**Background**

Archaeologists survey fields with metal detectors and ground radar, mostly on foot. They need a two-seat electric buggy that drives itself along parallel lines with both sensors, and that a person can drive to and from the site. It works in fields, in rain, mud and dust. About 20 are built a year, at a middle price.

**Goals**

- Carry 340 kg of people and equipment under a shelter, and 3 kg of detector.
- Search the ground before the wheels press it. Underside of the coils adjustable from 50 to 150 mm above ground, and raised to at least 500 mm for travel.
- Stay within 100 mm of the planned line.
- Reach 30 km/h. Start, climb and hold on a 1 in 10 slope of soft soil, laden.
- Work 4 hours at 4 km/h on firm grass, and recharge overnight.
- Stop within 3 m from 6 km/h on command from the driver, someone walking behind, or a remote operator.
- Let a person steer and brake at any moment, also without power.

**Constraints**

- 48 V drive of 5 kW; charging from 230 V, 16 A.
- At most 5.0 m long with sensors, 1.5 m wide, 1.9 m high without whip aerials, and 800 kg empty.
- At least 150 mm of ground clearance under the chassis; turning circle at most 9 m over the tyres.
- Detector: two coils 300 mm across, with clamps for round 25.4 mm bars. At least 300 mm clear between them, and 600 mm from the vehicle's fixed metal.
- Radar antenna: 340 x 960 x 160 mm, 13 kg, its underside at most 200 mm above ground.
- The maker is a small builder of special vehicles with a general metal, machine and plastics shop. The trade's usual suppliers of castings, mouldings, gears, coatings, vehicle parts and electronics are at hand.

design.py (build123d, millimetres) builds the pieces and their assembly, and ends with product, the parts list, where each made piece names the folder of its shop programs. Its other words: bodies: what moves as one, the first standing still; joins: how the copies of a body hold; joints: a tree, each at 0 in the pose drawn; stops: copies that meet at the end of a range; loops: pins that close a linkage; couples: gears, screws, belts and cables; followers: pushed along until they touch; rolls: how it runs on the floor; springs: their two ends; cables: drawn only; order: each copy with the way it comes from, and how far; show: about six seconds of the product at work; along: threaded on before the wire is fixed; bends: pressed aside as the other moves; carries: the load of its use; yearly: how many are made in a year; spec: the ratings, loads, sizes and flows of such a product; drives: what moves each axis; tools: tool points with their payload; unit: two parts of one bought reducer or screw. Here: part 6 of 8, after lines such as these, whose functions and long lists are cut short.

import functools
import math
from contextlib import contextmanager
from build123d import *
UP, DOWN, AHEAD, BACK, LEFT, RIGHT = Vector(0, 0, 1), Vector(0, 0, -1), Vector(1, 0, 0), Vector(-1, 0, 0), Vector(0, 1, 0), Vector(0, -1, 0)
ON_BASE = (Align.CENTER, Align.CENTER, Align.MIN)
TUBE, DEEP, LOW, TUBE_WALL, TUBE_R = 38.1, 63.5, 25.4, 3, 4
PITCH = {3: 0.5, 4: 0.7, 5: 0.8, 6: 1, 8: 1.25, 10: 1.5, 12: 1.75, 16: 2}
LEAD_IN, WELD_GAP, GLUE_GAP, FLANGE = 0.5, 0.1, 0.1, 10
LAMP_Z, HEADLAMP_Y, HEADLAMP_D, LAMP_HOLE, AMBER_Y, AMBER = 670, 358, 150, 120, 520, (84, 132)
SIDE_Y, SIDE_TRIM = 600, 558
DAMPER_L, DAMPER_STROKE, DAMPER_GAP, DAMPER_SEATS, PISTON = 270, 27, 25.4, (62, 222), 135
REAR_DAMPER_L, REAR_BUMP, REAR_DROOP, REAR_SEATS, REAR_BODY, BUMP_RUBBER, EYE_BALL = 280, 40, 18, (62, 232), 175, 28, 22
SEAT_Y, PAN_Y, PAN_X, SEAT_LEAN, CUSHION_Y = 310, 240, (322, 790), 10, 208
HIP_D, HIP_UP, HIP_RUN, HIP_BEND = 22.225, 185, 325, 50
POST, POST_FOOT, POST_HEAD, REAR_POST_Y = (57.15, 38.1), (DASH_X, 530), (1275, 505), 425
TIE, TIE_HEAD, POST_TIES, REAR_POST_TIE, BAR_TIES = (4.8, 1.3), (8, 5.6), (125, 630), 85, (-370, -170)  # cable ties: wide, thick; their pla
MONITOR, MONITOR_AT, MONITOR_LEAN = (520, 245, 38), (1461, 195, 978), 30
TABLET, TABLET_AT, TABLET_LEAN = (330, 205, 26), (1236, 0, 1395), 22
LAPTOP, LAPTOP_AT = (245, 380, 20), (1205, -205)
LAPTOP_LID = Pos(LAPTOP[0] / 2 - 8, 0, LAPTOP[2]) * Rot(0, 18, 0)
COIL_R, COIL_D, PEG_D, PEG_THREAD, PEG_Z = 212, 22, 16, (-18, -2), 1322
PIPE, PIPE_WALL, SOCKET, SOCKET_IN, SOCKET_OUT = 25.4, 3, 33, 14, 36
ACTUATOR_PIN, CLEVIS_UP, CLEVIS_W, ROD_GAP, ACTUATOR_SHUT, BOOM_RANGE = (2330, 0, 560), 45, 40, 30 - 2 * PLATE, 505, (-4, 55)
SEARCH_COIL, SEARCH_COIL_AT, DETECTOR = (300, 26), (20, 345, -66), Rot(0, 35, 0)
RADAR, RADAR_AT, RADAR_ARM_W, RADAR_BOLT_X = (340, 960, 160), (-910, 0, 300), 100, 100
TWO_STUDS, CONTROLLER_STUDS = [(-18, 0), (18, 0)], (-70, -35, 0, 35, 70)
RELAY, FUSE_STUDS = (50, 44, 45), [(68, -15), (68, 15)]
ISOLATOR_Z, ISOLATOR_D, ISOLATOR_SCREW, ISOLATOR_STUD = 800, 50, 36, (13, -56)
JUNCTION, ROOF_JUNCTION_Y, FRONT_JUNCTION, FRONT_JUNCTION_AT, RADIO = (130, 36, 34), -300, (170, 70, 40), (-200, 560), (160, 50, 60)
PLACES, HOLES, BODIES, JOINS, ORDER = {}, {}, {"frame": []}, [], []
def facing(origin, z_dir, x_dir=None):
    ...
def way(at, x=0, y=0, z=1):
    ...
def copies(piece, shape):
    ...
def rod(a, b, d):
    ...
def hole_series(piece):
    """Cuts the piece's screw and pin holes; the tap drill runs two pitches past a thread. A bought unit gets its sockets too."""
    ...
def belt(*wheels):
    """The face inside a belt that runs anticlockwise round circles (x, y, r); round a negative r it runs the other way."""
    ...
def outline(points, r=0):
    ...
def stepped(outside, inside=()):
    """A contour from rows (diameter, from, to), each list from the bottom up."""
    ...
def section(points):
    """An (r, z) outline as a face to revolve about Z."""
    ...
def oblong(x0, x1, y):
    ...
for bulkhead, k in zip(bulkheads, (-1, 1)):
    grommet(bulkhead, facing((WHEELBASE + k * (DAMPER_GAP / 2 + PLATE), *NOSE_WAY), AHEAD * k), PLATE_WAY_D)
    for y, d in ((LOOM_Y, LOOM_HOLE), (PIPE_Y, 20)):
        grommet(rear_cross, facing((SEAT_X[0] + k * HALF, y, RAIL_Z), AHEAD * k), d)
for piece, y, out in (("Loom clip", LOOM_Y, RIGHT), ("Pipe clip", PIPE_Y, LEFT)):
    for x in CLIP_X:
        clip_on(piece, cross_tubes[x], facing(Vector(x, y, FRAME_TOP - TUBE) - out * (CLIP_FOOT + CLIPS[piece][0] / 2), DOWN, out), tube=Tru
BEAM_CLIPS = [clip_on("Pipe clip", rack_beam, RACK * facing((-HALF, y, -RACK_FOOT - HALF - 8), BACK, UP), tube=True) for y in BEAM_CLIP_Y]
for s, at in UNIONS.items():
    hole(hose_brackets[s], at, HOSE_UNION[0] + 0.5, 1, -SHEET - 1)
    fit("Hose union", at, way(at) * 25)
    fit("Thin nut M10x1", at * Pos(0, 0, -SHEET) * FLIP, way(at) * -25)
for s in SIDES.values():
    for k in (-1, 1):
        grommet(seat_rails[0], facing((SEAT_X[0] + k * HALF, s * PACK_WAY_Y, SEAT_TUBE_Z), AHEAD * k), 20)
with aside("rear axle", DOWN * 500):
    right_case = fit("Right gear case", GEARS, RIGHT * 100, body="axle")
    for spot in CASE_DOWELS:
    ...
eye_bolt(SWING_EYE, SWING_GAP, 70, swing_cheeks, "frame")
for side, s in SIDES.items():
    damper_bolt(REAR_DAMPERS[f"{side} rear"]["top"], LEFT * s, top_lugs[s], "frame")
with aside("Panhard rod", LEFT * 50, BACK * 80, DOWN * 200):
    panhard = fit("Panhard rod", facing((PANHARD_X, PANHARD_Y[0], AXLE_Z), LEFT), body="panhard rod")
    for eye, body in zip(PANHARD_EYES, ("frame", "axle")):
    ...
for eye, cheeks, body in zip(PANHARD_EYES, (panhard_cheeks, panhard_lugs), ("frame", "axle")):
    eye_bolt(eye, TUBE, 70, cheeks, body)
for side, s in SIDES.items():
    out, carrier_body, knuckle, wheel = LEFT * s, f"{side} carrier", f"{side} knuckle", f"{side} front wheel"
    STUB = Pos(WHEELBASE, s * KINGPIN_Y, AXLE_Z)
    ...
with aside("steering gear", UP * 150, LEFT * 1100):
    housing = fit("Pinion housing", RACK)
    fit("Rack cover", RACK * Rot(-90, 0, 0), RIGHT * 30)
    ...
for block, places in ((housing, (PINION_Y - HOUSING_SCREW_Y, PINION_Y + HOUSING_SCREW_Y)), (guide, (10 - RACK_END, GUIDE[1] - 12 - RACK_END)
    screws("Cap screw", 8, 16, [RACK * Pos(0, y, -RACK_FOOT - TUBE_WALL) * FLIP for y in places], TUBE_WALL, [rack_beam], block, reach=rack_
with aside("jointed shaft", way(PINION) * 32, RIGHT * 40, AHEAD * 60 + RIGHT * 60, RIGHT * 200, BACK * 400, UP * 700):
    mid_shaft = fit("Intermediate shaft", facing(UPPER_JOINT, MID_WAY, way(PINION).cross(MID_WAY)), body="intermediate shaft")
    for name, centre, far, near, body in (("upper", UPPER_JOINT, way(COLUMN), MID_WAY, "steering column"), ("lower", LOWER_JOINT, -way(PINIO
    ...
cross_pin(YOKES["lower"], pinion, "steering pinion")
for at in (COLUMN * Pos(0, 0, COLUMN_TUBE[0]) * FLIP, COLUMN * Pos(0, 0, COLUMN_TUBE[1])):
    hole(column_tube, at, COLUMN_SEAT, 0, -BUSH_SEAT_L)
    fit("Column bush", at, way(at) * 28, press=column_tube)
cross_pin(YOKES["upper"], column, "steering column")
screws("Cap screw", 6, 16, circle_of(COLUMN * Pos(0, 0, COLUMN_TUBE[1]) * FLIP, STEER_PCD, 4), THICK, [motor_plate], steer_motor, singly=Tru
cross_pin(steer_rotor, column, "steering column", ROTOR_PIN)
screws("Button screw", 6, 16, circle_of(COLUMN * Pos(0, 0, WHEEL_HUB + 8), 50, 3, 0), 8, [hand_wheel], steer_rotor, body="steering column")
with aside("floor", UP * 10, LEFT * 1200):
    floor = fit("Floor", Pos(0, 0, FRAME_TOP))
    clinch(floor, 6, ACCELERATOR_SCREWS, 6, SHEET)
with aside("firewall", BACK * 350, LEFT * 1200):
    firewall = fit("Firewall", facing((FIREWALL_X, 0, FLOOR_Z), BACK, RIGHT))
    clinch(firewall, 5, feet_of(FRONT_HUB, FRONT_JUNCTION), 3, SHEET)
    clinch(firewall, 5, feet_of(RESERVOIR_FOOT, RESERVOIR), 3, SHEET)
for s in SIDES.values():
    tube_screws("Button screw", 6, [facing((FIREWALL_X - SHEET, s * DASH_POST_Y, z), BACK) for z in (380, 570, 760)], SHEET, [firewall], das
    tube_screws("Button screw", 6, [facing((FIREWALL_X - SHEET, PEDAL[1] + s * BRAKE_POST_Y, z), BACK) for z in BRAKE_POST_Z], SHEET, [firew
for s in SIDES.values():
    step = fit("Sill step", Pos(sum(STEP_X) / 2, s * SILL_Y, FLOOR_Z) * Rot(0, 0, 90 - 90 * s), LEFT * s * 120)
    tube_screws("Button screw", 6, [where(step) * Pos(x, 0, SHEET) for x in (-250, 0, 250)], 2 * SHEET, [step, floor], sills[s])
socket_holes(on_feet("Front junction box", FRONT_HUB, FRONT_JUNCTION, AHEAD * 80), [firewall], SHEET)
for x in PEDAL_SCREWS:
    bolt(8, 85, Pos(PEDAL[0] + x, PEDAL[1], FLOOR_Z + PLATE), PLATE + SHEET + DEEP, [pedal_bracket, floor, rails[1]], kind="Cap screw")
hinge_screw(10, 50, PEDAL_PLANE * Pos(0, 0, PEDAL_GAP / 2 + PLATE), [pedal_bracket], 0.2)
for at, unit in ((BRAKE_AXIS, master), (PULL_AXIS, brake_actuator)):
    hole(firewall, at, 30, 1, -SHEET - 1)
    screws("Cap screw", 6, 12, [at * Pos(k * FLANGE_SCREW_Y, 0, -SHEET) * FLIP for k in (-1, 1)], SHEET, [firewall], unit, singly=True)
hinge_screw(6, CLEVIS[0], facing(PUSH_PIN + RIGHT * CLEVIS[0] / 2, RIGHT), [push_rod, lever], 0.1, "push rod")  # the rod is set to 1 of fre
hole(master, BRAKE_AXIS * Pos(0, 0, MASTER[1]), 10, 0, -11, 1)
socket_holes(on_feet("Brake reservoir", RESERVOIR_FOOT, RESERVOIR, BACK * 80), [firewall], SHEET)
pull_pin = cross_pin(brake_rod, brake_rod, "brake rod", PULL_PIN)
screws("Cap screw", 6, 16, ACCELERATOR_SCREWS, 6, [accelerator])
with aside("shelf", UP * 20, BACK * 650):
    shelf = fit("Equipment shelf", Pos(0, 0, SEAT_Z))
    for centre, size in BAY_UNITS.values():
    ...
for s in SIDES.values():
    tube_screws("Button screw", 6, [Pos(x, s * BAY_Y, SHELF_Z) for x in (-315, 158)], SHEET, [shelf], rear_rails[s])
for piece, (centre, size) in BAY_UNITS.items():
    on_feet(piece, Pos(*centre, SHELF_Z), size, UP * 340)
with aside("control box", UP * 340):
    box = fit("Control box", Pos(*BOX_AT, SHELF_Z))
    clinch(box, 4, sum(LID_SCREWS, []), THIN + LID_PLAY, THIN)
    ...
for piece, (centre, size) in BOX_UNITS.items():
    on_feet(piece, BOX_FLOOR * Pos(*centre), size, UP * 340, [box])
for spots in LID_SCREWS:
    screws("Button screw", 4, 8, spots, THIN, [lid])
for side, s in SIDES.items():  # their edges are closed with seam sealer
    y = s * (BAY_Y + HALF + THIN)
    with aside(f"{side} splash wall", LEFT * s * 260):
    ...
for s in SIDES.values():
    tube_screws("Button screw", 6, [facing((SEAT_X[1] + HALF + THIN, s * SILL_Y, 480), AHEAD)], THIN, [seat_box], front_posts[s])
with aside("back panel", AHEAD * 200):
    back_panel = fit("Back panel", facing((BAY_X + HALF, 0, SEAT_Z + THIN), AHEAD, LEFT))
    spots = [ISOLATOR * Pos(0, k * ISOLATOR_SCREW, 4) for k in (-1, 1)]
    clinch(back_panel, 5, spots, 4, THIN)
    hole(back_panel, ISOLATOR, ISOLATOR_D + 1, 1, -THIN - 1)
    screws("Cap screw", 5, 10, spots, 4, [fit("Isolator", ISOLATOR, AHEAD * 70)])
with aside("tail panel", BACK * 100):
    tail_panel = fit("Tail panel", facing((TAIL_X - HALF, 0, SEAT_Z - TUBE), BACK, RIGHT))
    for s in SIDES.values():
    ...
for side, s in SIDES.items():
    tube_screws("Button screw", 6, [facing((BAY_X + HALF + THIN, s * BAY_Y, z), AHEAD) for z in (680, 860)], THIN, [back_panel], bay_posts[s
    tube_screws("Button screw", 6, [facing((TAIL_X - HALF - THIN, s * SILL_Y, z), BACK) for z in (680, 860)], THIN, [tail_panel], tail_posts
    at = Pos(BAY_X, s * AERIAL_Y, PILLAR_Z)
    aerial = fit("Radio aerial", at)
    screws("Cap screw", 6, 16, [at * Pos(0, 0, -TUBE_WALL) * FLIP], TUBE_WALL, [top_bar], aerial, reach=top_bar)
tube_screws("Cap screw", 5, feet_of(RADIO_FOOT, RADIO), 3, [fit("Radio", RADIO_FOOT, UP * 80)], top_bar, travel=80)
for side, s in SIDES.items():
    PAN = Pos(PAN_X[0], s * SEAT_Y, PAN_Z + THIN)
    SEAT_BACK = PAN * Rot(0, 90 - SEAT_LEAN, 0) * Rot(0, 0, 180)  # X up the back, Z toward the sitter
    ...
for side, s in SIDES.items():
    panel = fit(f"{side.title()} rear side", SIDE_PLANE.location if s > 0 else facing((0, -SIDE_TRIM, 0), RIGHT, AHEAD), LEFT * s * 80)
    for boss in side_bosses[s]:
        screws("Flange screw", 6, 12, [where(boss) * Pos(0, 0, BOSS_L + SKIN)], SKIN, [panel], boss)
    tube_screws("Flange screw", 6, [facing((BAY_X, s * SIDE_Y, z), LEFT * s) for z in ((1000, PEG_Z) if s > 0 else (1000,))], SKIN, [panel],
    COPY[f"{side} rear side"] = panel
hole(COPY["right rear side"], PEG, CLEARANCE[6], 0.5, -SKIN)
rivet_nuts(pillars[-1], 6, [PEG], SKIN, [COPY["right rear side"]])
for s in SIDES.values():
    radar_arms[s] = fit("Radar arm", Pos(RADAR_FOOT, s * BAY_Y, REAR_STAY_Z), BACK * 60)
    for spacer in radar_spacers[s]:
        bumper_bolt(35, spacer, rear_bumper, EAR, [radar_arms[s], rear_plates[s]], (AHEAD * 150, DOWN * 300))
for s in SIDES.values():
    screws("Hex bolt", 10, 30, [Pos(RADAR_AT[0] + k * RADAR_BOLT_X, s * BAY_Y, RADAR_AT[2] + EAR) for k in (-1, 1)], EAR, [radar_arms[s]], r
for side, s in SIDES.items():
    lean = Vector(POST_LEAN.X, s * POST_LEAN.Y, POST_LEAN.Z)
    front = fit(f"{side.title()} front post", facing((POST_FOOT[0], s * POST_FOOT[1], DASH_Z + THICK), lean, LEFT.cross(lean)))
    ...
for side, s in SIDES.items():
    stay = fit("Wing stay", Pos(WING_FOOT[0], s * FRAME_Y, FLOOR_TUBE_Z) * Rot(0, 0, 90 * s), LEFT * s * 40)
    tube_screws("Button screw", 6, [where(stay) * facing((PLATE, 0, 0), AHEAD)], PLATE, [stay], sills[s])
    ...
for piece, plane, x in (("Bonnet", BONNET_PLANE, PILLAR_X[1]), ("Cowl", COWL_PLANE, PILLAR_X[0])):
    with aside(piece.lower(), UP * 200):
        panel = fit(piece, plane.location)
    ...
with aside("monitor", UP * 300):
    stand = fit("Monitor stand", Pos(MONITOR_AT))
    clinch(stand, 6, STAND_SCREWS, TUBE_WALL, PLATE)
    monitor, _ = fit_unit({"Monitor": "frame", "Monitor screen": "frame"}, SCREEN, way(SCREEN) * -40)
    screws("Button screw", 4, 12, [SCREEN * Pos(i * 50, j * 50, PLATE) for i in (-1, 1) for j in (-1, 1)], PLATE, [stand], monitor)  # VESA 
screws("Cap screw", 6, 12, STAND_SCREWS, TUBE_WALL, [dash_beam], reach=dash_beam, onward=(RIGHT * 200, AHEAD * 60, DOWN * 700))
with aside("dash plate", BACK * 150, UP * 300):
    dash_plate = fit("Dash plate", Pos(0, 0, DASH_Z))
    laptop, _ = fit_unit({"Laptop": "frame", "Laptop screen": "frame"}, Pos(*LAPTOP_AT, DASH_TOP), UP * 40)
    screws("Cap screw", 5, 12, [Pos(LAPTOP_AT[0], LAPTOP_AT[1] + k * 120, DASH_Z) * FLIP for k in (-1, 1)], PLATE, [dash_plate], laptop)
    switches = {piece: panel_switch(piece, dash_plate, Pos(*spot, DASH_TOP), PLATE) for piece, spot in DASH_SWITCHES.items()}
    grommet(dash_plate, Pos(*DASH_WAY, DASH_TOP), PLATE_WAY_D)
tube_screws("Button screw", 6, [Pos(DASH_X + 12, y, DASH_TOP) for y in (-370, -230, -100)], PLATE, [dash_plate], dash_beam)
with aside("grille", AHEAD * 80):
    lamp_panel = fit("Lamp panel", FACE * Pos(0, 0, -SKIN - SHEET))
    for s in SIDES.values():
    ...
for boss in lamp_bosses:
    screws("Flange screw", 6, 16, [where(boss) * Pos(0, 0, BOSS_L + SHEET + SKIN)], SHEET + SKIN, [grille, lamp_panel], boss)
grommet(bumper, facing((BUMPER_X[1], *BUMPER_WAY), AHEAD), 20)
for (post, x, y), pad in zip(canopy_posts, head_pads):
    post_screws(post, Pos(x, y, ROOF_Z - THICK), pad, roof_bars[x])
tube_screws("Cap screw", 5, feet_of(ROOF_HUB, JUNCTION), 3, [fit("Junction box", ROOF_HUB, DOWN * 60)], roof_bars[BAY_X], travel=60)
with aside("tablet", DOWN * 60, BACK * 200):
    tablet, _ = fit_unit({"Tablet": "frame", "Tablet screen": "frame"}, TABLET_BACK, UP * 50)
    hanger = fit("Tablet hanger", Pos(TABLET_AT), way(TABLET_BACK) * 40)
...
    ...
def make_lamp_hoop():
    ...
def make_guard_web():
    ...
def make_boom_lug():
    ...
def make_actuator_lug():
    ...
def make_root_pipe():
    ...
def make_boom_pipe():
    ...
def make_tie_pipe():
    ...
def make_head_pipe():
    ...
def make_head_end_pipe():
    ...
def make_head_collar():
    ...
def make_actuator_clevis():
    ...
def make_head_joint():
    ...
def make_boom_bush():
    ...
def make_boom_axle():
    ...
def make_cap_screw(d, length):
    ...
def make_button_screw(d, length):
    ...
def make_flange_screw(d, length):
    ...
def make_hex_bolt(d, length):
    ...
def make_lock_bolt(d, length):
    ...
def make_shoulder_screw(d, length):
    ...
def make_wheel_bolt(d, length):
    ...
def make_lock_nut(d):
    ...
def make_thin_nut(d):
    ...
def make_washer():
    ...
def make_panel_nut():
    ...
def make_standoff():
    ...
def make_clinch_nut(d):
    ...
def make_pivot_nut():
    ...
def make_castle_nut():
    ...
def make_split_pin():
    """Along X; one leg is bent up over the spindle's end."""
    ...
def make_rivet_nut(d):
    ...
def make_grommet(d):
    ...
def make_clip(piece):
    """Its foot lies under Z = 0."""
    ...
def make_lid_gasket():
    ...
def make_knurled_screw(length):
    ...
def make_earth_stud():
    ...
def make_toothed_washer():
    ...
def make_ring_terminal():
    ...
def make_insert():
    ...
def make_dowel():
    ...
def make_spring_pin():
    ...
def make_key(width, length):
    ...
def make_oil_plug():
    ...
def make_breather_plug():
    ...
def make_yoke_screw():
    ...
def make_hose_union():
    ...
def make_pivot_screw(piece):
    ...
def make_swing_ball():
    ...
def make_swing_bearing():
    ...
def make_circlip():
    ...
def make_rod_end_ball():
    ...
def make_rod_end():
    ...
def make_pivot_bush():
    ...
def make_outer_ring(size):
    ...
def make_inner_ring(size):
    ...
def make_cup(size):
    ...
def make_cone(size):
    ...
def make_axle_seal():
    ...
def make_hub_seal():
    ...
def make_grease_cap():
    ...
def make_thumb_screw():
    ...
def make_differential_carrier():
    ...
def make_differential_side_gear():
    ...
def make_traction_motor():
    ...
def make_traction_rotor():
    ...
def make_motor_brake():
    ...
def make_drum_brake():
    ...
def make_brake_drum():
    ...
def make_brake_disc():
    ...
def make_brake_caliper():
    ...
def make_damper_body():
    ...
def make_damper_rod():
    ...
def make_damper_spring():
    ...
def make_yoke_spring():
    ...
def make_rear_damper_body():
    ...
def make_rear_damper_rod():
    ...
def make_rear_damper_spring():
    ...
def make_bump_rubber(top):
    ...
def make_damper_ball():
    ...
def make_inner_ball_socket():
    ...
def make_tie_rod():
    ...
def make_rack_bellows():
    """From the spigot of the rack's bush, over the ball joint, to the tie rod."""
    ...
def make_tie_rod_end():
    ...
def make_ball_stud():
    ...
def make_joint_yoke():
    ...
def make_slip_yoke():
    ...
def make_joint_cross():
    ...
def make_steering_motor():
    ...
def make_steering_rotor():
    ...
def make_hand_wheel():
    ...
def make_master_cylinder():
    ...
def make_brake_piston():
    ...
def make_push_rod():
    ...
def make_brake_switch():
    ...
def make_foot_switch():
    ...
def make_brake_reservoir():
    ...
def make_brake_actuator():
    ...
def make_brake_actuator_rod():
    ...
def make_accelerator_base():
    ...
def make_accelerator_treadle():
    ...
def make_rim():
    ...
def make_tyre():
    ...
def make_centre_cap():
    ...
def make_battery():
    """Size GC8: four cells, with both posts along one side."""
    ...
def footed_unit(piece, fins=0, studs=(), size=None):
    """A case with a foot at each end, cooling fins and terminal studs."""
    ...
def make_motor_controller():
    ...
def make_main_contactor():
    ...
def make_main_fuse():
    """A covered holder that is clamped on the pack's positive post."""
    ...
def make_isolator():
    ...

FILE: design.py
def make_charging_inlet():
    r = ISOLATOR_D / 2
    with BuildPart() as inlet:
        extrude(belt((-ISOLATOR_SCREW, 0, 8), (0, 0, r + 5), (ISOLATOR_SCREW, 0, 8), (0, 0, r + 5)), amount=4, dir=UP)
        revolve(section(stepped([(ISOLATOR_D, -45, 0), (ISOLATOR_D + 6, 0, 10)])), Axis.Z)
        add(rod((-12, r + 3, 6), (12, r + 3, 6), 10))  # the lid's hinge
        hole_series("Charging inlet")
    return inlet.part


def make_fuse_box():
    return footed_unit("Fuse box", studs=FUSE_STUDS)


def make_relay(piece):
    return footed_unit(piece, studs=TWO_STUDS)


def make_charger():
    return footed_unit("Charger", fins=9)


def make_converter():
    return footed_unit("Converter", fins=5)


def make_auxiliary_battery():
    return footed_unit("Auxiliary battery", studs=TWO_STUDS)


def make_computer():
    return footed_unit("Computer", fins=7)


def make_junction_box():
    return footed_unit("Junction box", size=JUNCTION)


def make_front_junction_box():
    return footed_unit("Front junction box", size=FRONT_JUNCTION)


def make_radio():
    return footed_unit("Radio", size=RADIO)


def make_satellite_receiver():
    return footed_unit("Satellite receiver")


def slab(piece, width, height, start, end, corner, edge=0, at=Pos()):
    """A rounded case from start to end along Z, with its top edge eased."""
    with BuildPart() as case:
        with BuildSketch(at * Pos(0, 0, start)):
            RectangleRounded(width, height, corner)
        extrude(amount=end - start)
        if edge:
            fillet(case.faces().sort_by(Axis(at.position, way(at)))[-1].edges(), edge)
        hole_series(piece)
    return case.part


def surface_lamp(piece, width, height, base, top):
    """A lens in two halves on a base whose ends take the screws."""
    with BuildPart() as lamp:
        extrude(outline(oblong(-width / 2, width / 2, height / 2), 10), amount=base, dir=UP)
        with Locations([(k * width / 4.4, 0, base) for k in (-1, 1)]):
            Box(width / 2.6, height - 28, top - base, align=ON_BASE)
        fillet(lamp.edges().group_by(Axis.Z)[-1], 5)
        hole_series(piece)
    return lamp.part


def make_tail_lamp():
    return surface_lamp("Tail lamp", 70, 128, 12, 26)


def make_amber_lamp():
    return surface_lamp("Amber lamp", *AMBER, 6, 18)


def make_headlamp():
    r, can = HEADLAMP_D / 2, LAMP_HOLE / 2 - 1
    return turned("Headlamp", [(0, -44), (28, -44), (can, -14), (can, 0), (r, 0), (r, 6), (can + 4, 6), (can + 3, 14), (can + 1, 14), (can + 1, 6), (0, 6)])


def make_headlamp_ring():
    """The light guide of the position lamp lies round the lens."""
    r = LAMP_HOLE / 2
    with BuildPart() as guide:
        revolve(section([(r - 11, 6), (r, 6), (r, 20), (r - 11, 20)]), Axis.Z)
        fillet(guide.edges().group_by(Axis.Z)[-1], 4)
    return guide.part


def make_headlamp_lens():
    r = LAMP_HOLE / 2 - 11
    with BuildPart() as lens:
        with BuildSketch(Plane.XZ):
            with BuildLine():
                Polyline((0, 22), (0, 6), (r, 6), (r, 10))
                TangentArc((0, 22), (r, 10), tangent=(1, 0))
            make_face()
        revolve(axis=Axis.Z)
    return lens.part


def make_grille_camera():
    with BuildPart() as camera:
        add(slab("Grille camera", 46, 30, 0, 34, 5, 3))
        Cylinder(10, 42, align=(Align.CENTER, Align.CENTER, Align.MIN), mode=Mode.ADD)
    return camera.part


def make_bullet_camera():
    with BuildPart() as camera:
        revolve(section([(0, 0), (26, 0), (26, 10), (12, 14), (10, 40), (0, 40)]), Axis.Z)
        extrude(Plane.YZ.offset(-30) * Pos(0, 54) * outline(oblong(-25, 25, 25), 14), amount=105, dir=AHEAD)
        hole_series("Bullet camera")
    return camera.part


def make_bullet_camera_lens():
    return slab("", 54, 54, 0, 22, 14, 4, facing((75, 0, 54), AHEAD, LEFT))

def make_radio_aerial():
    """Its rod leans back from a knuckle."""
    with BuildPart() as aerial:
        revolve(section([(0, 0), (14, 0), (14, 30), (11, 36), (0, 36)]), Axis.Z)
        with Locations(Pos(0, 0, 28) * Rot(0, -12, 0)):
            Cone(9, 8, 98, align=ON_BASE)
        fillet(aerial.edges().sort_by(Axis.Z)[-1], 3)
        hole_series("Radio aerial")
    return aerial.part


def make_cable_tie(length, width):
    """Drawn tight round a section of these sizes."""
    with BuildPart() as tie:
        with BuildSketch():
            RectangleRounded(length + 2 * TIE[1], width + 2 * TIE[1], 3 + TIE[1])
            RectangleRounded(length, width, 3, mode=Mode.SUBTRACT)
        extrude(amount=TIE[0] / 2, both=True)
        with Locations((-length / 2, 0)):
            Box(TIE_HEAD[1], TIE_HEAD[0], TIE_HEAD[0], align=(Align.MAX, Align.CENTER, Align.CENTER))
    return tie.part


def make_whip_aerial():
    return turned("Whip aerial", [(0, 0), (28, 0), (28, 10), (7, 22), (5, 60), (1.5, 64), (1.5, 120), (5, 122), (5, 142), (1.5, 144), (1.5, 420), (0, 420)])


def dome(piece, r, height):
    with BuildPart() as cover:
        with BuildSketch(Plane.XZ):
            with BuildLine():
                Polyline((0, height), (0, 0), (r, 0), (r, 12))
                Spline((r, 12), (0, height), tangents=((-0.3, 1), (-1, 0)))
            make_face()
        revolve(axis=Axis.Z)
        hole_series(piece)
    return cover.part


def make_satellite_antenna():
    return dome("Satellite antenna", 90, 40)


def make_beacon():
    return dome("Beacon", 38, 36)


def make_light_bar():
    with BuildPart() as bar:
        with Locations([(k * 250, 0) for k in (-1, 1)]):
            Box(60, 70, 24, align=ON_BASE)
        extrude(Pos(0, 0, 24) * outline(oblong(-335, 335, 45), 30), amount=8, dir=UP)
        hole_series("Light bar")
    return bar.part


def make_light_bar_lens():
    return slab("", 670, 90, 32, 62, 30, 14)


def twin_eyes(start, end):
    return [rod((-58, -start - 3, 23), (58, -start - 3, 23), 4), *(rod((k * 58, -start, 23), (k * 58, -end, 23), 34) for k in (-1, 1))]


def make_twin_camera():
    with BuildPart() as camera:
        add(slab("Twin camera", 240, 110, 0, 56, 24, 14))
        add(twin_eyes(45, 56), mode=Mode.SUBTRACT)
    return camera.part


def make_twin_camera_lenses():
    with BuildPart() as lenses:
        add(twin_eyes(45, 54))
    return lenses.part


SWITCH_BODY = [(0, -47), (10.5, -47), (10.5, -13), (11, -13), (11, 0), (14.75, 0), (14.75, 11)]


def make_stop_button():
    return turned("", [*SWITCH_BODY, (9, 11), (9, 20), (20, 20), (20, 30), (16, 36), (8, 39), (0, 39)])


def make_selector():
    with BuildPart() as switch:
        revolve(section([*SWITCH_BODY, (11, 14), (0, 14)]), Axis.Z)
        extrude(Pos(0, 0, 14) * belt((-8, 0, 2.5), (7, 0, 3.5)), amount=12, dir=UP)
    return switch.part


def make_key_switch():
    with BuildPart() as switch:
        revolve(section([*SWITCH_BODY, (10, 18), (0, 18)]), Axis.Z)
        extrude(Plane.XZ * belt((0, 18, 4), (0, 36, 11)), amount=1.5, both=True)
    return switch.part


def make_laptop():
    length, width, height = LAPTOP
    with BuildPart() as laptop:
        add(slab("Laptop", length, width, 0, height, 10, 3))
        with Locations((25, 0, height)):
            Box(120, width - 40, 3, mode=Mode.SUBTRACT)  # keyboard
        add(slab("", length + 5, width, -4, 4, 10, 3, LAPTOP_LID * facing((0, 0, length / 2 - 4), AHEAD, UP)))
    return laptop.part


def make_laptop_screen():
    return slab("", LAPTOP[0] - 35, LAPTOP[1] - 24, 4, 4.6, 2, 0, LAPTOP_LID * facing((0, 0, LAPTOP[0] / 2 + 2), BACK, UP))


def make_monitor():
    width, height, depth = MONITOR
    with BuildPart() as monitor:
        extrude(Pos(0, 0, -depth) * outline(oblong(-width / 2, width / 2, height / 2), 8), amount=16, dir=UP)
        loft([Pos(0, 0, z) * outline(oblong(-x, x, y), 14) for x, y, z in ((width / 2 - 50, height / 2 - 18, 16 - depth), (width / 2 - 110, 70, 0))])
        loft([Pos(0, 88, z) * outline(oblong(-x, x, y), 5) for x, y, z in ((90, 20, 16 - depth), (80, 14, -2))])  # cover of the wall bracket
        with Locations([(k * 180, 0, -12) for k in (-1, 1)]), GridLocations(0, 12, 1, 9):
            Box(36, 4, 12, mode=Mode.SUBTRACT)  # vents
        hole_series("Monitor")
    return monitor.part


def make_monitor_screen():
    return slab("", MONITOR[0] - 24, MONITOR[1] - 24, -MONITOR[2] - 0.6, -MONITOR[2], 2)


def make_tablet():
    width, height, depth = TABLET
    with BuildPart() as tablet:
        add(slab("Tablet", width, height, -depth, 0, 18, 8))
        with Locations((0, 0, -depth / 2)), GridLocations(width - 40, height - 40, 2, 2):
            Cylinder(23, depth + 4)  # corner bumpers
        add(slab("", width - 100, 40, 0, 6, 8, 2, Pos(0, -62)))  # battery cover
    return tablet.part


def make_tablet_screen():
    return slab("", TABLET[0] - 90, TABLET[1] - 40, -TABLET[2] - 0.6, -TABLET[2], 2)


def make_ground_radar():
    length, width, height = RADAR
    side = outline([(-length / 2, 0), (-length / 2, 50 - height), (40 - length / 2, -height), (length / 2 - 40, -height), (length / 2, 50 - height), (length / 2, 0)], 12)
    strap = Face(side.outer_wire().offset_2d(2))
    with BuildPart() as antenna:
        extrude(Plane.XZ * side, amount=width / 2, both=True)
        extrude(Pos(0, 0, -62) * outline(oblong(-length / 2 - 8, length / 2 + 8, width / 2 + 8), 14), amount=12, dir=UP)  # seam of lid and skid
        with GridLocations(0, width, 1, 2), Locations([(x, 0, -56) for x in (-90, 90)]):
            Box(36, 28, 70)  # latches
        for k in (-1, 1):
            extrude(Plane.XZ.offset(k * (width / 2 - 26)) * strap, amount=18, both=True)
        hole_series("Ground radar")
    return antenna.part


def make_search_coil():
    (d, height), (x, _, z) = SEARCH_COIL, SEARCH_COIL_AT
    with BuildPart() as coil:
        revolve(Pos(x, 0, z) * section([(0, -height / 2), (d / 2 - 4, -height / 2), (d / 2, -4), (d / 2, 0), (d / 2 - 3, 0), (d / 2 - 3, height / 2 - 5), (d / 2 - 9, height / 2), (0, height / 2)]), Axis((x, 0, 0), UP))
        extrude(Plane.XZ * belt((0, 0, 16), (0, z + 6, 16)), amount=6, both=True)  # clamp
        add(rod(RIGHT * 10, LEFT * 10, PIPE), mode=Mode.SUBTRACT)
    return coil.part


def make_detector_box():
    with BuildPart() as box:
        add(slab("", 140, 110, 18, 78, 12, 8, DETECTOR * Pos(-5, 0)))
        extrude(Plane.XZ * belt((0, 0, 18), (16, 23, 18)), amount=40, both=True)  # clamp
        add(rod(RIGHT * 50, LEFT * 50, PIPE), mode=Mode.SUBTRACT)
    return box.part


def make_detector_battery():
    return slab("", 56, 86, 0, 56, 10, 8, DETECTOR * facing((65, 0, 48), AHEAD, UP))


def make_pipe_tee():
    with BuildPart() as tee:
        Cylinder(SOCKET / 2, 48)
        add(rod((0, 0, 0), (SOCKET_OUT, 0, 0), SOCKET - 0.2))
        add([rod(DOWN * 24, UP * 24, PIPE + GLUE_GAP), rod((SOCKET_IN, 0, 0), (SOCKET_OUT, 0, 0), PIPE + GLUE_GAP)], mode=Mode.SUBTRACT)
    return tee.part


def make_pipe_elbow():
    with BuildPart() as elbow:
        Sphere(SOCKET / 2 + 0.5)
        for arm in (AHEAD, UP):
            add(rod(arm * 2, arm * SOCKET_OUT, SOCKET))
        add([rod(arm * SOCKET_IN, arm * SOCKET_OUT, PIPE + GLUE_GAP) for arm in (AHEAD, UP)], mode=Mode.SUBTRACT)
    return elbow.part


def make_boom_actuator():
    with BuildPart() as housing:
        extrude(Pos(0, 0, 14) * belt((-38, 0, 22), (0, 0, 22)), amount=30, dir=UP)  # gearbox
        extrude(Plane.XZ * belt((0, 0, 10), (0, 16, 10)), amount=10, both=True)
        revolve(section(stepped([(33, 44, ACTUATOR_SHUT - 31), (36, ACTUATOR_SHUT - 31, ACTUATOR_SHUT - 17)], [(20.3, 44, ACTUATOR_SHUT - 17)])), Axis.Z)
        add(rod(RIGHT * 11, LEFT * 11, 6.4), mode=Mode.SUBTRACT)
    return housing.part


def make_boom_actuator_motor():
    with BuildPart() as motor:
        with Locations((-38, 0, 44)):
            Cylinder(17, 58, align=ON_BASE)
        fillet(motor.edges().group_by(Axis.Z)[-1], 3)
    return motor.part


def make_boom_actuator_rod():
    with BuildPart() as push_tube:
        revolve(section(stepped([(20, 44, ACTUATOR_SHUT + 10)])), Axis.Z)
        add(rod((0, -11, ACTUATOR_SHUT), (0, 11, ACTUATOR_SHUT), 6.4), mode=Mode.SUBTRACT)
    return push_tube.part


def make_cable_coil():
    with BuildPart() as coil:
        with Locations([(0, 0, COIL_D / 2 + 3 + k * (COIL_D - 2)) for k in range(3)]):
            Torus(COIL_R, COIL_D / 2)
    return coil.part


def make_plug_pouch():
    with BuildPart() as pouch:
        add(slab("", 150, 176, 26, 3 * COIL_D + 12, 22, 14, Pos(0, -COIL_R - 36)))
        add(make_cable_coil(), mode=Mode.SUBTRACT)
    return pouch.part


def make_side_bag():
    """Hangs outside the body by two straps, whose clips snap over the hip rail."""
    reach, slope, r = SIDE_Y + 4 - (SEAT_Y + PAN_Y - 14), math.tan(math.radians(SEAT_LEAN)), HIP_D / 2
    with BuildSketch() as clip:
        Circle(r + 2)
        add(outline([(0, r + 2), (-reach - 8, r + 2), (-reach - 8, -130), (-reach - 4, -130), (-reach - 4, r), (0, r)]))
        Circle(r, mode=Mode.SUBTRACT)
        add(outline([(0.6 - r, 0), (r - 0.6, 0), (r - 0.6, -4), (r + 3, -r - 2), (-r - 3, -r - 2), (0.6 - r, -4)]), mode=Mode.SUBTRACT)
    with BuildPart() as bag:
        add(slab("", 250, 400, reach, reach + 44, 26, 14, facing((285, 0, -245), RIGHT, AHEAD)))
        add(slab("", 190, 8, reach + 40, reach + 46, 3, 0, facing((285, 0, -72), RIGHT, AHEAD)))  # zip
        for z, high in ((-133, 94), (-220, 64), (-292, 64), (-376, 88)):  # pockets
            add(slab("", 200, high, reach + 40, reach + 62, 16, 12, facing((285, 0, z), RIGHT, AHEAD)))
        for x in (190, 250):
            extrude(Pos(x, 0, x * slope) * Rot(0, -SEAT_LEAN, 0) * (Plane.YZ * clip.sketch), amount=10, both=True)
    return bag.part


if __name__ == "__main__":
    assembly = Compound(children=[
        *copies("Rear cross member", make_rear_cross_member()),  # Rear cross member
        *copies("Main rail", make_main_rail()),  # Main rail
        *copies("Sill", make_sill()),  # Sill
        *copies("Cross tube", make_cross_tube()),  # Cross tube
        *copies("Outrigger", make_outrigger()),  # Outrigger
        *copies("Rack beam", make_rack_beam()),  # Rack beam
        *copies("Suspension bulkhead", make_suspension_bulkhead()),  # Suspension bulkhead
        *copies("Pivot boss", make_pivot_boss()),  # Pivot boss
        *copies("Gusset", make_gusset()),  # Gusset
        *copies("Swing bracket", make_swing_bracket()),  # Swing bracket
        *copies("Battery tray", make_battery_tray()),  # Battery tray
        *copies("Seat post", make_seat_post()),  # Seat post
        *copies("Seat rail", make_seat_rail()),  # Seat rail
        *copies("Rear rail", make_rear_rail()),  # Rear rail
        *copies("Tail beam", make_tail_beam()),  # Tail beam
        *copies("Brace", make_brace()),  # Brace
        *copies("Corner plate", make_corner_plate()),  # Corner plate
        *copies("Side truss", make_side_truss()),  # Side truss
        *copies("Panhard post", make_panhard_post()),  # Panhard post
        *copies("Panhard stay", make_panhard_stay()),  # Panhard stay
        *copies("Panhard cheek", make_panhard_cheek()),  # Panhard cheek
        *copies("Damper top lug", make_damper_top_lug()),  # Damper top lug
        *copies("Hanger", make_hanger()),  # Hanger
        *copies("Bumper stay", make_bumper_stay()),  # Bumper stay
        *copies("Rear bumper plate", make_rear_bumper_plate()),  # Rear bumper plate
        *copies("Bay post", make_bay_post()),  # Bay post
        *copies("Panel boss", make_panel_boss()),  # Panel boss
        *copies("Back beam", make_back_beam()),  # Back beam
        *copies("Pillar", make_pillar()),  # Pillar
        *copies("Top bar", make_top_bar()),  # Top bar
        *copies("Dash post", make_dash_post()),  # Dash post
        *copies("Brake post", make_brake_post()),  # Brake post
        *copies("Bonnet bearer", make_bonnet_bearer()),  # Bonnet bearer
        *copies("Dash beam", make_dash_beam()),  # Dash beam
        *copies("Wing plate", make_wing_plate()),  # Wing plate
        *copies("Column support", make_column_support()),  # Column support
        *copies("Column tube", make_column_tube()),  # Column tube
        *copies("Column cheek", make_column_cheek()),  # Column cheek
        *copies("Post pad", make_post_pad()),  # Post pad
        *copies("Steering motor plate", make_steering_motor_plate()),  # Steering motor plate
        *copies("Nose post", make_nose_post()),  # Nose post
        *copies("Nose beam", make_nose_beam()),  # Nose beam
        *copies("Bumper plate", make_bumper_plate()),  # Bumper plate
        *copies("Bumper spacer", make_bumper_spacer()),  # Bumper spacer
        *copies("Pivot bush", make_pivot_bush()),  # Pivot bush
        *copies("Right gear case", make_right_gear_case()),  # Right gear case
        *copies("Dowel", make_dowel()),  # Dowel
        *copies("Bearing 6204 outer ring", make_outer_ring(6204)),  # Bearing 6204 outer ring
        *copies("Bearing 6204 inner ring", make_inner_ring(6204)),  # Bearing 6204 inner ring
        *copies("Differential carrier", make_differential_carrier()),  # Differential carrier
        *copies("Differential side gear", make_differential_side_gear()),  # Differential side gear
        *copies("Ring gear", make_ring_gear()),  # Ring gear
        *copies("Cap screw M8x25", make_cap_screw(8, 25)),  # Cap screw M8x25
        *copies("Bearing 6009 outer ring", make_outer_ring(6009)),  # Bearing 6009 outer ring
        *copies("Bearing 6009 inner ring", make_inner_ring(6009)),  # Bearing 6009 inner ring
        *copies("Counter shaft", make_counter_shaft()),  # Counter shaft
        *copies("Key 8x7x25", make_key(8, 25)),  # Key 8x7x25
        *copies("Counter wheel", make_counter_wheel()),  # Counter wheel
        *copies("Left gear case", make_left_gear_case()),  # Left gear case
        *copies("Cap screw M6x80", make_cap_screw(6, 80)),  # Cap screw M6x80
        *copies("Breather plug", make_breather_plug()),  # Breather plug
        *copies("Oil plug", make_oil_plug()),  # Oil plug
        *copies("Traction motor", make_traction_motor()),  # Traction motor
        *copies("Traction rotor", make_traction_rotor()),  # Traction rotor
        *copies("Motor brake", make_motor_brake()),  # Motor brake
        *copies("Key 6x6x20", make_key(6, 20)),  # Key 6x6x20
        *copies("Motor pinion", make_motor_pinion()),  # Motor pinion
        *copies("Pinion washer", make_pinion_washer()),  # Pinion washer
        *copies("Cap screw M6x16", make_cap_screw(6, 16)),  # Cap screw M6x16
        *copies("Cap screw M8x150", make_cap_screw(8, 150)),  # Cap screw M8x150
        *copies("Axle tube", make_axle_tube()),  # Axle tube
        *copies("Trailing plate", make_trailing_plate()),  # Trailing plate
        *copies("Arm flange", make_arm_flange()),  # Arm flange
        *copies("Spring lug", make_spring_lug()),  # Spring lug
        *copies("Panhard lug", make_panhard_lug()),  # Panhard lug
        *copies("Axle flange", make_axle_flange()),  # Axle flange
        *copies("Axle end", make_axle_end()),  # Axle end
        *copies("Axle seal", make_axle_seal()),  # Axle seal
        *copies("Half shaft", make_half_shaft()),  # Half shaft
        *copies("Bearing collar", make_bearing_collar()),  # Bearing collar
        *copies("Bearing 6206 outer ring", make_outer_ring(6206)),  # Bearing 6206 outer ring
        *copies("Bearing 6206 inner ring", make_inner_ring(6206)),  # Bearing 6206 inner ring
        *copies("Key 8x7x40", make_key(8, 40)),  # Key 8x7x40
        *copies("Drum brake", make_drum_brake()),  # Drum brake
        *copies("Cap screw M8x16", make_cap_screw(8, 16)),  # Cap screw M8x16
        *copies("Rear hub", make_rear_hub()),  # Rear hub
        *copies("Hub washer", make_hub_washer()),  # Hub washer
        *copies("Lock bolt M10x30", make_lock_bolt(10, 30)),  # Lock bolt M10x30
        *copies("Brake drum", make_brake_drum()),  # Brake drum
        *copies("Rear damper body", make_rear_damper_body()),  # Rear damper body
        *copies("Rear damper rod", make_rear_damper_rod()),  # Rear damper rod
        *copies("Rear damper spring", make_rear_damper_spring()),  # Rear damper spring
        *copies("Bump rubber", make_bump_rubber(REAR_SEATS[1])),  # Bump rubber
        *copies("Damper ball", make_damper_ball()),  # Damper ball
        *copies("Swing nose", make_swing_nose()),  # Swing nose
        *copies("Swing tongue", make_swing_tongue()),  # Swing tongue
        *copies("Swing boss", make_swing_boss()),  # Swing boss
        *copies("Swing leg", make_swing_leg()),  # Swing leg
        *copies("Swing bearing", make_swing_bearing()),  # Swing bearing
        *copies("Swing ball", make_swing_ball()),  # Swing ball
        *copies("Circlip", make_circlip()),  # Circlip
        *copies("Hex bolt M12x35", make_hex_bolt(12, 35)),  # Hex bolt M12x35
        *copies("Hex bolt M12x70", make_hex_bolt(12, 70)),  # Hex bolt M12x70
        *copies("Lock nut M12", make_lock_nut(12)),  # Lock nut M12
        *copies("Panhard rod", make_panhard_rod()),  # Panhard rod
        *copies("Rod end", make_rod_end()),  # Rod end
        *copies("Rod end ball", make_rod_end_ball()),  # Rod end ball
        *copies("Thin nut M16", make_thin_nut(16)),  # Thin nut M16
        *copies("Damper body", make_damper_body()),  # Damper body
        *copies("Damper rod", make_damper_rod()),  # Damper rod
        *copies("Damper spring", make_damper_spring()),  # Damper spring
        *copies("Front bump rubber", make_bump_rubber(DAMPER_SEATS[1])),  # Front bump rubber
        *copies("Hex bolt M10x50", make_hex_bolt(10, 50)),  # Hex bolt M10x50
        *copies("Lock nut M10", make_lock_nut(10)),  # Lock nut M10
        *copies("Pivot screw", make_pivot_screw("Pivot screw")),  # Pivot screw
        *copies("Kingpin screw", make_pivot_screw("Kingpin screw")),  # Kingpin screw
        *copies("Pivot spacer", make_pivot_spacer()),  # Pivot spacer
        *copies("Pivot nut", make_pivot_nut()),  # Pivot nut
        *copies("Pivot sleeve", make_pivot_sleeve()),  # Pivot sleeve
        *copies("Wishbone", make_wishbone()),  # Wishbone
        *copies("Damper foot lug", make_damper_foot_lug()),  # Damper foot lug
        *copies("Carrier plate", make_carrier_plate()),  # Carrier plate
        *copies("Kingpin boss", make_kingpin_boss()),  # Kingpin boss
        *copies("Knuckle web", make_knuckle_web()),  # Knuckle web
        *copies("Spindle", make_spindle()),  # Spindle
        *copies("Steering arm", make_steering_arm()),  # Steering arm
        *copies("Knuckle ear", make_knuckle_ear()),  # Knuckle ear
        *copies("Upper knuckle ear", make_upper_knuckle_ear()),  # Upper knuckle ear
        *copies("Front hub", make_front_hub()),  # Front hub
        *copies("Bearing LM67048 cup", make_cup("LM67048")),  # Bearing LM67048 cup
        *copies("Bearing LM67048 cone", make_cone("LM67048")),  # Bearing LM67048 cone
        *copies("Hub seal", make_hub_seal()),  # Hub seal
        *copies("Bearing 30204 cup", make_cup(30204)),  # Bearing 30204 cup
        *copies("Bearing 30204 cone", make_cone(30204)),  # Bearing 30204 cone
        *copies("Washer M16", make_washer()),  # Washer M16
        *copies("Castle nut", make_castle_nut()),  # Castle nut
        *copies("Split pin", make_split_pin()),  # Split pin
        *copies("Grease cap", make_grease_cap()),  # Grease cap
        *copies("Brake disc", make_brake_disc()),  # Brake disc
        *copies("Brake caliper", make_brake_caliper()),  # Brake caliper
        *copies("Hex bolt M10x30", make_hex_bolt(10, 30)),  # Hex bolt M10x30
        *copies("Pinion housing", make_pinion_housing()),  # Pinion housing
        *copies("Rack cover", make_rack_cover()),  # Rack cover
        *copies("Rack guide", make_rack_guide()),  # Rack guide
        *copies("Rack bush", make_rack_bush()),  # Rack bush
        *copies("Rack stop", make_rack_stop()),  # Rack stop
        *copies("Rack yoke", make_rack_yoke()),  # Rack yoke
        *copies("Yoke spring", make_yoke_spring()),  # Yoke spring
        *copies("Yoke screw", make_yoke_screw()),  # Yoke screw
        *copies("Bearing 6001 outer ring", make_outer_ring(6001)),  # Bearing 6001 outer ring
        *copies("Bearing 6001 inner ring", make_inner_ring(6001)),  # Bearing 6001 inner ring
        *copies("Rack", make_rack()),  # Rack
        *copies("Steering pinion", make_steering_pinion()),  # Steering pinion
        *copies("Bearing 6004 outer ring", make_outer_ring(6004)),  # Bearing 6004 outer ring
        *copies("Bearing 6004 inner ring", make_inner_ring(6004)),  # Bearing 6004 inner ring
        *copies("Pinion cap", make_pinion_cap()),  # Pinion cap
        *copies("Cap screw M5x12", make_cap_screw(5, 12)),  # Cap screw M5x12
        *copies("Inner ball socket", make_inner_ball_socket()),  # Inner ball socket
        *copies("Tie rod", make_tie_rod()),  # Tie rod
        *copies("Rack bellows", make_rack_bellows()),  # Rack bellows
        *copies("Thin nut M12", make_thin_nut(12)),  # Thin nut M12
        *copies("Tie rod end", make_tie_rod_end()),  # Tie rod end
        *copies("Ball stud", make_ball_stud()),  # Ball stud
        *copies("Intermediate shaft", make_intermediate_shaft()),  # Intermediate shaft
        *copies("Joint yoke", make_joint_yoke()),  # Joint yoke
        *copies("Slip yoke", make_slip_yoke()),  # Slip yoke
        *copies("Joint cross", make_joint_cross()),  # Joint cross
        *copies("Spring pin", make_spring_pin()),  # Spring pin
        *copies("Column bush", make_column_bush()),  # Column bush
        *copies("Column shaft", make_column_shaft()),  # Column shaft
        *copies("Steering motor", make_steering_motor()),  # Steering motor
        *copies("Steering rotor", make_steering_rotor()),  # Steering rotor
        *copies("Hand wheel", make_hand_wheel()),  # Hand wheel
        *copies("Button screw M6x16", make_button_screw(6, 16)),  # Button screw M6x16
        *copies("Floor", make_floor()),  # Floor
        *copies("Clinch nut M6", make_clinch_nut(6)),  # Clinch nut M6
        *copies("Firewall", make_firewall()),  # Firewall
        *copies("Clinch nut M5", make_clinch_nut(5)),  # Clinch nut M5
        *copies("Grommet 40", make_grommet(40)),  # Grommet 40
        *copies("Rivet nut M6", make_rivet_nut(6)),  # Rivet nut M6
        *copies("Button screw M6x20", make_button_screw(6, 20)),  # Button screw M6x20
        *copies("Sill step", make_sill_step()),  # Sill step
        *copies("Floor mat", make_floor_mat()),  # Floor mat
        *copies("Junction box", make_junction_box()),  # Junction box
        *copies("Front junction box", make_front_junction_box()),  # Front junction box
        *copies("Radio", make_radio()),  # Radio
        *copies("Cap screw M5x10", make_cap_screw(5, 10)),  # Cap screw M5x10
        *copies("Brake actuator", make_brake_actuator()),  # Brake actuator
        *copies("Brake actuator rod", make_brake_actuator_rod()),  # Brake actuator rod
        *copies("Master cylinder", make_master_cylinder()),  # Master cylinder
        *copies("Push rod", make_push_rod()),  # Push rod
        *copies("Brake piston", make_brake_piston()),  # Brake piston
        *copies("Brake switch", make_brake_switch()),  # Brake switch
        *copies("Brake reservoir", make_brake_reservoir()),  # Brake reservoir
        *copies("Shoulder screw 6x20", make_shoulder_screw(6, 20)),  # Shoulder screw 6x20
        *copies("Cap screw M6x12", make_cap_screw(6, 12)),  # Cap screw M6x12
        *copies("Pedal bracket", make_pedal_bracket()),  # Pedal bracket
        *copies("Cap screw M8x85", make_cap_screw(8, 85)),  # Cap screw M8x85
        *copies("Lock nut M8", make_lock_nut(8)),  # Lock nut M8
        *copies("Pedal lever", make_pedal_lever()),  # Pedal lever
        *copies("Pedal hub", make_pedal_hub()),  # Pedal hub
        *copies("Pedal pad", make_pedal_pad()),  # Pedal pad
        *copies("Foot switch", make_foot_switch()),  # Foot switch
        *copies("Shoulder screw 10x50", make_shoulder_screw(10, 50)),  # Shoulder screw 10x50
        *copies("Accelerator base", make_accelerator_base()),  # Accelerator base
        *copies("Accelerator treadle", make_accelerator_treadle()),  # Accelerator treadle
        *copies("Battery", make_battery()),  # Battery
        *copies("Battery clamp", make_battery_clamp()),  # Battery clamp
        *copies("Flange screw M6x20", make_flange_screw(6, 20)),  # Flange screw M6x20
        *copies("Equipment shelf", make_equipment_shelf()),  # Equipment shelf
        *copies("Left splash wall", make_left_splash_wall()),  # Left splash wall
        *copies("Right splash wall", make_right_splash_wall()),  # Right splash wall
        *copies("Earth stud", make_earth_stud()),  # Earth stud
        *copies("Toothed washer", make_toothed_washer()),  # Toothed washer
        *copies("Ring terminal", make_ring_terminal()),  # Ring terminal
        *copies("Lock nut M5", make_lock_nut(5)),  # Lock nut M5
        *copies("Motor controller", make_motor_controller()),  # Motor controller
        *copies("Main contactor", make_main_contactor()),  # Main contactor
        *copies("Main fuse", make_main_fuse()),  # Main fuse
        *copies("Charger", make_charger()),  # Charger
        *copies("Converter", make_converter()),  # Converter
        *copies("Auxiliary battery", make_auxiliary_battery()),  # Auxiliary battery
        *copies("Fuse box", make_fuse_box()),  # Fuse box
        *copies("Key relay", make_relay("Key relay")),  # Key relay
        *copies("Stop relay", make_relay("Stop relay")),  # Stop relay
        *copies("Steering relay", make_relay("Steering relay")),  # Steering relay
        *copies("Control box", make_control_box()),  # Control box
        *copies("Clinch nut M4", make_clinch_nut(4)),  # Clinch nut M4
        *copies("Grommet 35", make_grommet(35)),  # Grommet 35
        *copies("Standoff", make_standoff()),  # Standoff
        *copies("Interface board", make_interface_board()),  # Interface board
        *copies("Cap screw M3x6", make_cap_screw(3, 6)),  # Cap screw M3x6
        *copies("Computer", make_computer()),  # Computer
        *copies("Satellite receiver", make_satellite_receiver()),  # Satellite receiver
        *copies("Control box lid", make_control_box_lid()),  # Control box lid
        *copies("Lid gasket", make_lid_gasket()),  # Lid gasket
        *copies("Button screw M4x8", make_button_screw(4, 8)),  # Button screw M4x8
        *copies("Seat box", make_seat_box()),  # Seat box
        *copies("Back panel", make_back_panel()),  # Back panel
        *copies("Isolator", make_isolator()),  # Isolator
        *copies("Tail panel", make_tail_panel()),  # Tail panel
        *copies("Tail lamp", make_tail_lamp()),  # Tail lamp
        *copies("Cap screw M4x20", make_cap_screw(4, 20)),  # Cap screw M4x20
        *copies("Charging inlet", make_charging_inlet()),  # Charging inlet
        *copies("Grommet 25", make_grommet(25)),  # Grommet 25
        *copies("Grommet 20", make_grommet(20)),  # Grommet 20
        *copies("Grommet 32", make_grommet(32)),  # Grommet 32
        *copies("Loom clip", make_clip("Loom clip")),  # Loom clip
        *copies("Pipe clip", make_clip("Pipe clip")),  # Pipe clip
        *copies("Hose clip", make_clip("Hose clip")),  # Hose clip
        *copies("Hose bracket", make_hose_bracket()),  # Hose bracket
        *copies("Hose union", make_hose_union()),  # Hose union
        *copies("Thin nut M10x1", make_thin_nut(10)),  # Thin nut M10x1
        *copies("Load deck", make_load_deck()),  # Load deck
        *copies("Radio aerial", make_radio_aerial()),  # Radio aerial
        *copies("Seat pan", make_seat_pan()),  # Seat pan
        *copies("Right seat pan", make_right_seat_pan()),  # Right seat pan
        *copies("Battery lid", make_battery_lid()),  # Battery lid
        *copies("Knurled screw M6x20", make_knurled_screw(20)),  # Knurled screw M6x20
        *copies("Headrest rod", make_headrest_rod()),  # Headrest rod
        *copies("Hip rail", make_hip_rail()),  # Hip rail
        *copies("Backrest", make_backrest()),  # Backrest
        *copies("Headrest", make_headrest()),  # Headrest
        *copies("Seat cushion", make_seat_cushion()),  # Seat cushion
        *copies("Left rear side", make_left_rear_side()),  # Left rear side
        *copies("Flange screw M6x12", make_flange_screw(6, 12)),  # Flange screw M6x12
        *copies("Right rear side", make_right_rear_side()),  # Right rear side
        *copies("Side bag", make_side_bag()),  # Side bag
        *copies("Coil peg", make_coil_peg()),  # Coil peg
        *copies("Cable coil", make_cable_coil()),  # Cable coil
        *copies("Plug pouch", make_plug_pouch()),  # Plug pouch
        *copies("Rear bumper", make_rear_bumper()),  # Rear bumper
        *copies("Radar arm", make_radar_arm()),  # Radar arm
        *copies("Hex bolt M10x35", make_hex_bolt(10, 35)),  # Hex bolt M10x35
        *copies("Ground radar", make_ground_radar()),  # Ground radar
        *copies("Left front post", make_left_front_post()),  # Left front post
        *copies("Rear post", make_rear_post()),  # Rear post
        *copies("Cap screw M8x20", make_cap_screw(8, 20)),  # Cap screw M8x20
        *copies("Right front post", make_right_front_post()),  # Right front post
        *copies("Left wing", make_left_wing()),  # Left wing
        *copies("Flange screw M6x10", make_flange_screw(6, 10)),  # Flange screw M6x10
        *copies("Right wing", make_right_wing()),  # Right wing
        *copies("Wing stay", make_wing_stay()),  # Wing stay
        *copies("Post tie", make_cable_tie(*POST)),  # Post tie
        *copies("Bar tie", make_cable_tie(TUBE, TUBE)),  # Bar tie
        *copies("Bullet camera", make_bullet_camera()),  # Bullet camera
        *copies("Bullet camera lens", make_bullet_camera_lens()),  # Bullet camera lens
        *copies("Flange screw M4x10", make_flange_screw(4, 10)),  # Flange screw M4x10
        *copies("Bonnet", make_bonnet()),  # Bonnet
        *copies("Panel pillar", make_panel_pillar()),  # Panel pillar
        *copies("Nose pillar", make_nose_pillar()),  # Nose pillar
        *copies("Cowl", make_cowl()),  # Cowl
        *copies("Monitor stand", make_monitor_stand()),  # Monitor stand
        *copies("Monitor", make_monitor()),  # Monitor
        *copies("Monitor screen", make_monitor_screen()),  # Monitor screen
        *copies("Button screw M4x12", make_button_screw(4, 12)),  # Button screw M4x12
        *copies("Dash plate", make_dash_plate()),  # Dash plate
        *copies("Laptop", make_laptop()),  # Laptop
        *copies("Laptop screen", make_laptop_screen()),  # Laptop screen
        *copies("Stop button", make_stop_button()),  # Stop button
        *copies("Panel nut", make_panel_nut()),  # Panel nut
        *copies("Key switch", make_key_switch()),  # Key switch
        *copies("Indicator switch", make_selector()),  # Indicator switch
        *copies("Light switch", make_selector()),  # Light switch
        *copies("Mode switch", make_selector()),  # Mode switch
        *copies("Direction switch", make_selector()),  # Direction switch
        *copies("Lamp panel", make_lamp_panel()),  # Lamp panel
        *copies("Grille", make_grille()),  # Grille
        *copies("Headlamp", make_headlamp()),  # Headlamp
        *copies("Headlamp lens", make_headlamp_lens()),  # Headlamp lens
        *copies("Headlamp ring", make_headlamp_ring()),  # Headlamp ring
        *copies("Amber lamp", make_amber_lamp()),  # Amber lamp
        *copies("Cap screw M4x16", make_cap_screw(4, 16)),  # Cap screw M4x16
        *copies("Grille camera", make_grille_camera()),  # Grille camera
        *copies("Flange screw M6x16", make_flange_screw(6, 16)),  # Flange screw M6x16
        *copies("Front bumper", make_front_bumper()),  # Front bumper
        *copies("Roof front bar", make_roof_front_bar()),  # Roof front bar
        *copies("Roof rear bar", make_roof_rear_bar()),  # Roof rear bar
        *copies("Roof side bar", make_roof_side_bar()),  # Roof side bar
        *copies("Roof cross bar", make_roof_cross_bar()),  # Roof cross bar
        *copies("Roof post pad", make_roof_post_pad()),  # Roof post pad
        *copies("Rivet nut M5", make_rivet_nut(5)),  # Rivet nut M5
        *copies("Cap screw M5x16", make_cap_screw(5, 16)),  # Cap screw M5x16
        *copies("Tablet", make_tablet()),  # Tablet
        *copies("Tablet screen", make_tablet_screen()),  # Tablet screen
        *copies("Tablet hanger", make_tablet_hanger()),  # Tablet hanger
        *copies("Roof pad", make_roof_pad()),  # Roof pad
        *copies("Canopy", make_canopy()),  # Canopy
        *copies("Light bar", make_light_bar()),  # Light bar
        *copies("Light bar lens", make_light_bar_lens()),  # Light bar lens
        *copies("Twin camera", make_twin_camera()),  # Twin camera
        *copies("Twin camera lenses", make_twin_camera_lenses()),  # Twin camera lenses
        *copies("Satellite antenna", make_satellite_antenna()),  # Satellite antenna
        *copies("Whip aerial", make_whip_aerial()),  # Whip aerial
        *copies("Beacon", make_beacon()),  # Beacon
        *copies("Flange screw M6x30", make_flange_screw(6, 30)),  # Flange screw M6x30
        *copies("Guard plate", make_guard_plate()),  # Guard plate
        *copies("Guard upright", make_guard_upright()),  # Guard upright
        *copies("Guard cap", make_guard_cap()),  # Guard cap
        *copies("Guard web", make_guard_web()),  # Guard web
        *copies("Boom lug", make_boom_lug()),  # Boom lug
        *copies("Guard loop", make_guard_loop()),  # Guard loop
        *copies("Lamp hoop", make_lamp_hoop()),  # Lamp hoop
        *copies("Actuator lug", make_actuator_lug()),  # Actuator lug
        *copies("Root pipe", make_root_pipe()),  # Root pipe
        *copies("Pipe tee", make_pipe_tee()),  # Pipe tee
        *copies("Boom pipe", make_boom_pipe()),  # Boom pipe
        *copies("Tie pipe", make_tie_pipe()),  # Tie pipe
        *copies("Actuator clevis", make_actuator_clevis()),  # Actuator clevis
        *copies("Head joint", make_head_joint()),  # Head joint
        *copies("Boom bush", make_boom_bush()),  # Boom bush
        *copies("Boom axle", make_boom_axle()),  # Boom axle
        *copies("Detector box", make_detector_box()),  # Detector box
        *copies("Detector battery", make_detector_battery()),  # Detector battery
        *copies("Head pipe", make_head_pipe()),  # Head pipe
        *copies("Head collar", make_head_collar()),  # Head collar
        *copies("Search coil", make_search_coil()),  # Search coil
        *copies("Head end pipe", make_head_end_pipe()),  # Head end pipe
        *copies("Pipe elbow", make_pipe_elbow()),  # Pipe elbow
        *copies("Insert", make_insert()),  # Insert
        *copies("Thumb screw", make_thumb_screw()),  # Thumb screw
        *copies("Boom actuator", make_boom_actuator()),  # Boom actuator
        *copies("Boom actuator motor", make_boom_actuator_motor()),  # Boom actuator motor
        *copies("Boom actuator rod", make_boom_actuator_rod()),  # Boom actuator rod
        *copies("Shoulder screw 6x30", make_shoulder_screw(6, 30)),  # Shoulder screw 6x30
        *copies("Shoulder screw 6x40", make_shoulder_screw(6, 40)),  # Shoulder screw 6x40
        *copies("Rim", make_rim()),  # Rim
        *copies("Tyre", make_tyre()),  # Tyre
        *copies("Wheel bolt M12x30", make_wheel_bolt(12, 30)),  # Wheel bolt M12x30
        *copies("Centre cap", make_centre_cap()),  # Centre cap
    ])


# ======== Pieces: what is made, and what is bought ========


def made(material, finish, *pieces):
    return {piece: {"folder": piece.lower().replace(" ", "_"), "material": material, "finish": finish} for piece in pieces}

def sold(name, material, *parts):
    """A bought unit; its parts are (piece, finish, grams) and any threads of their own."""
    tapped = lambda piece: [thread(False, d, top, bottom, pitch) for top, bottom, d, pitch in HOLES.get(piece, []) if pitch]
    return {piece: {"bought": name, "material": material, "finish": finish, "grams": grams, "threads": [*own, *tapped(piece)]} for piece, finish, grams, *own in parts}


def thread(male, d, start, end, pitch=None):
    ends = [(0, 0, p) if isinstance(p, (int, float)) else tuple(p) for p in (start, end)]
    return {"male": male, "d": d, "pitch": pitch or PITCH[d], "from": ends[0], "to": ends[1]}


STANDARDS = {"Cap screw": "ISO4762", "Button screw": "ISO7380", "Hex bolt": "ISO4017", "Lock nut": "ISO7040", "Clinch nut": "CLINCH", "Thin nut": "ISO4035", "Washer": "ISO7089"}
STEEL, ALUMINIUM, ALUMINIUM_SHEET, GREEN = "mild steel S235", "aluminium 6061-T6", "aluminium 5052-H32", "#6b7a35"

PIECES = {
    **made(STEEL, "black paint", "Sill", "Cross tube", "Outrigger", "Rack beam", "Suspension bulkhead", "Pivot boss", "Swing bracket", "Battery tray", "Seat rail",
           "Rear rail", "Tail beam", "Brace", "Damper top lug", "Hanger", "Bumper stay", "Rear bumper plate", "Bay post", "Panel boss", "Back beam", "Dash post", "Brake post", "Bonnet bearer", "Dash beam", "Wing plate",
           "Column support", "Column tube", "Steering motor plate", "Nose post", "Nose beam", "Bumper plate", "Trailing plate", "Axle flange", "Axle end", "Damper foot lug",
           "Gusset", "Corner plate", "Side truss", "Panhard post", "Panhard stay", "Panhard cheek", "Panhard lug", "Column cheek", "Post pad", "Swing boss",
           "Hose bracket", "Wing stay", "Bumper spacer", "Kingpin boss", "Pedal bracket", "Pedal lever", "Pedal hub", "Pedal pad", "Seat pan", "Right seat pan", "Monitor stand", "Tablet hanger", "Battery clamp"),
    **made(STEEL, f"{GREEN} paint", "Pillar", "Top bar"),
    **made(STEEL, "#a8aaac paint", "Hip rail"),
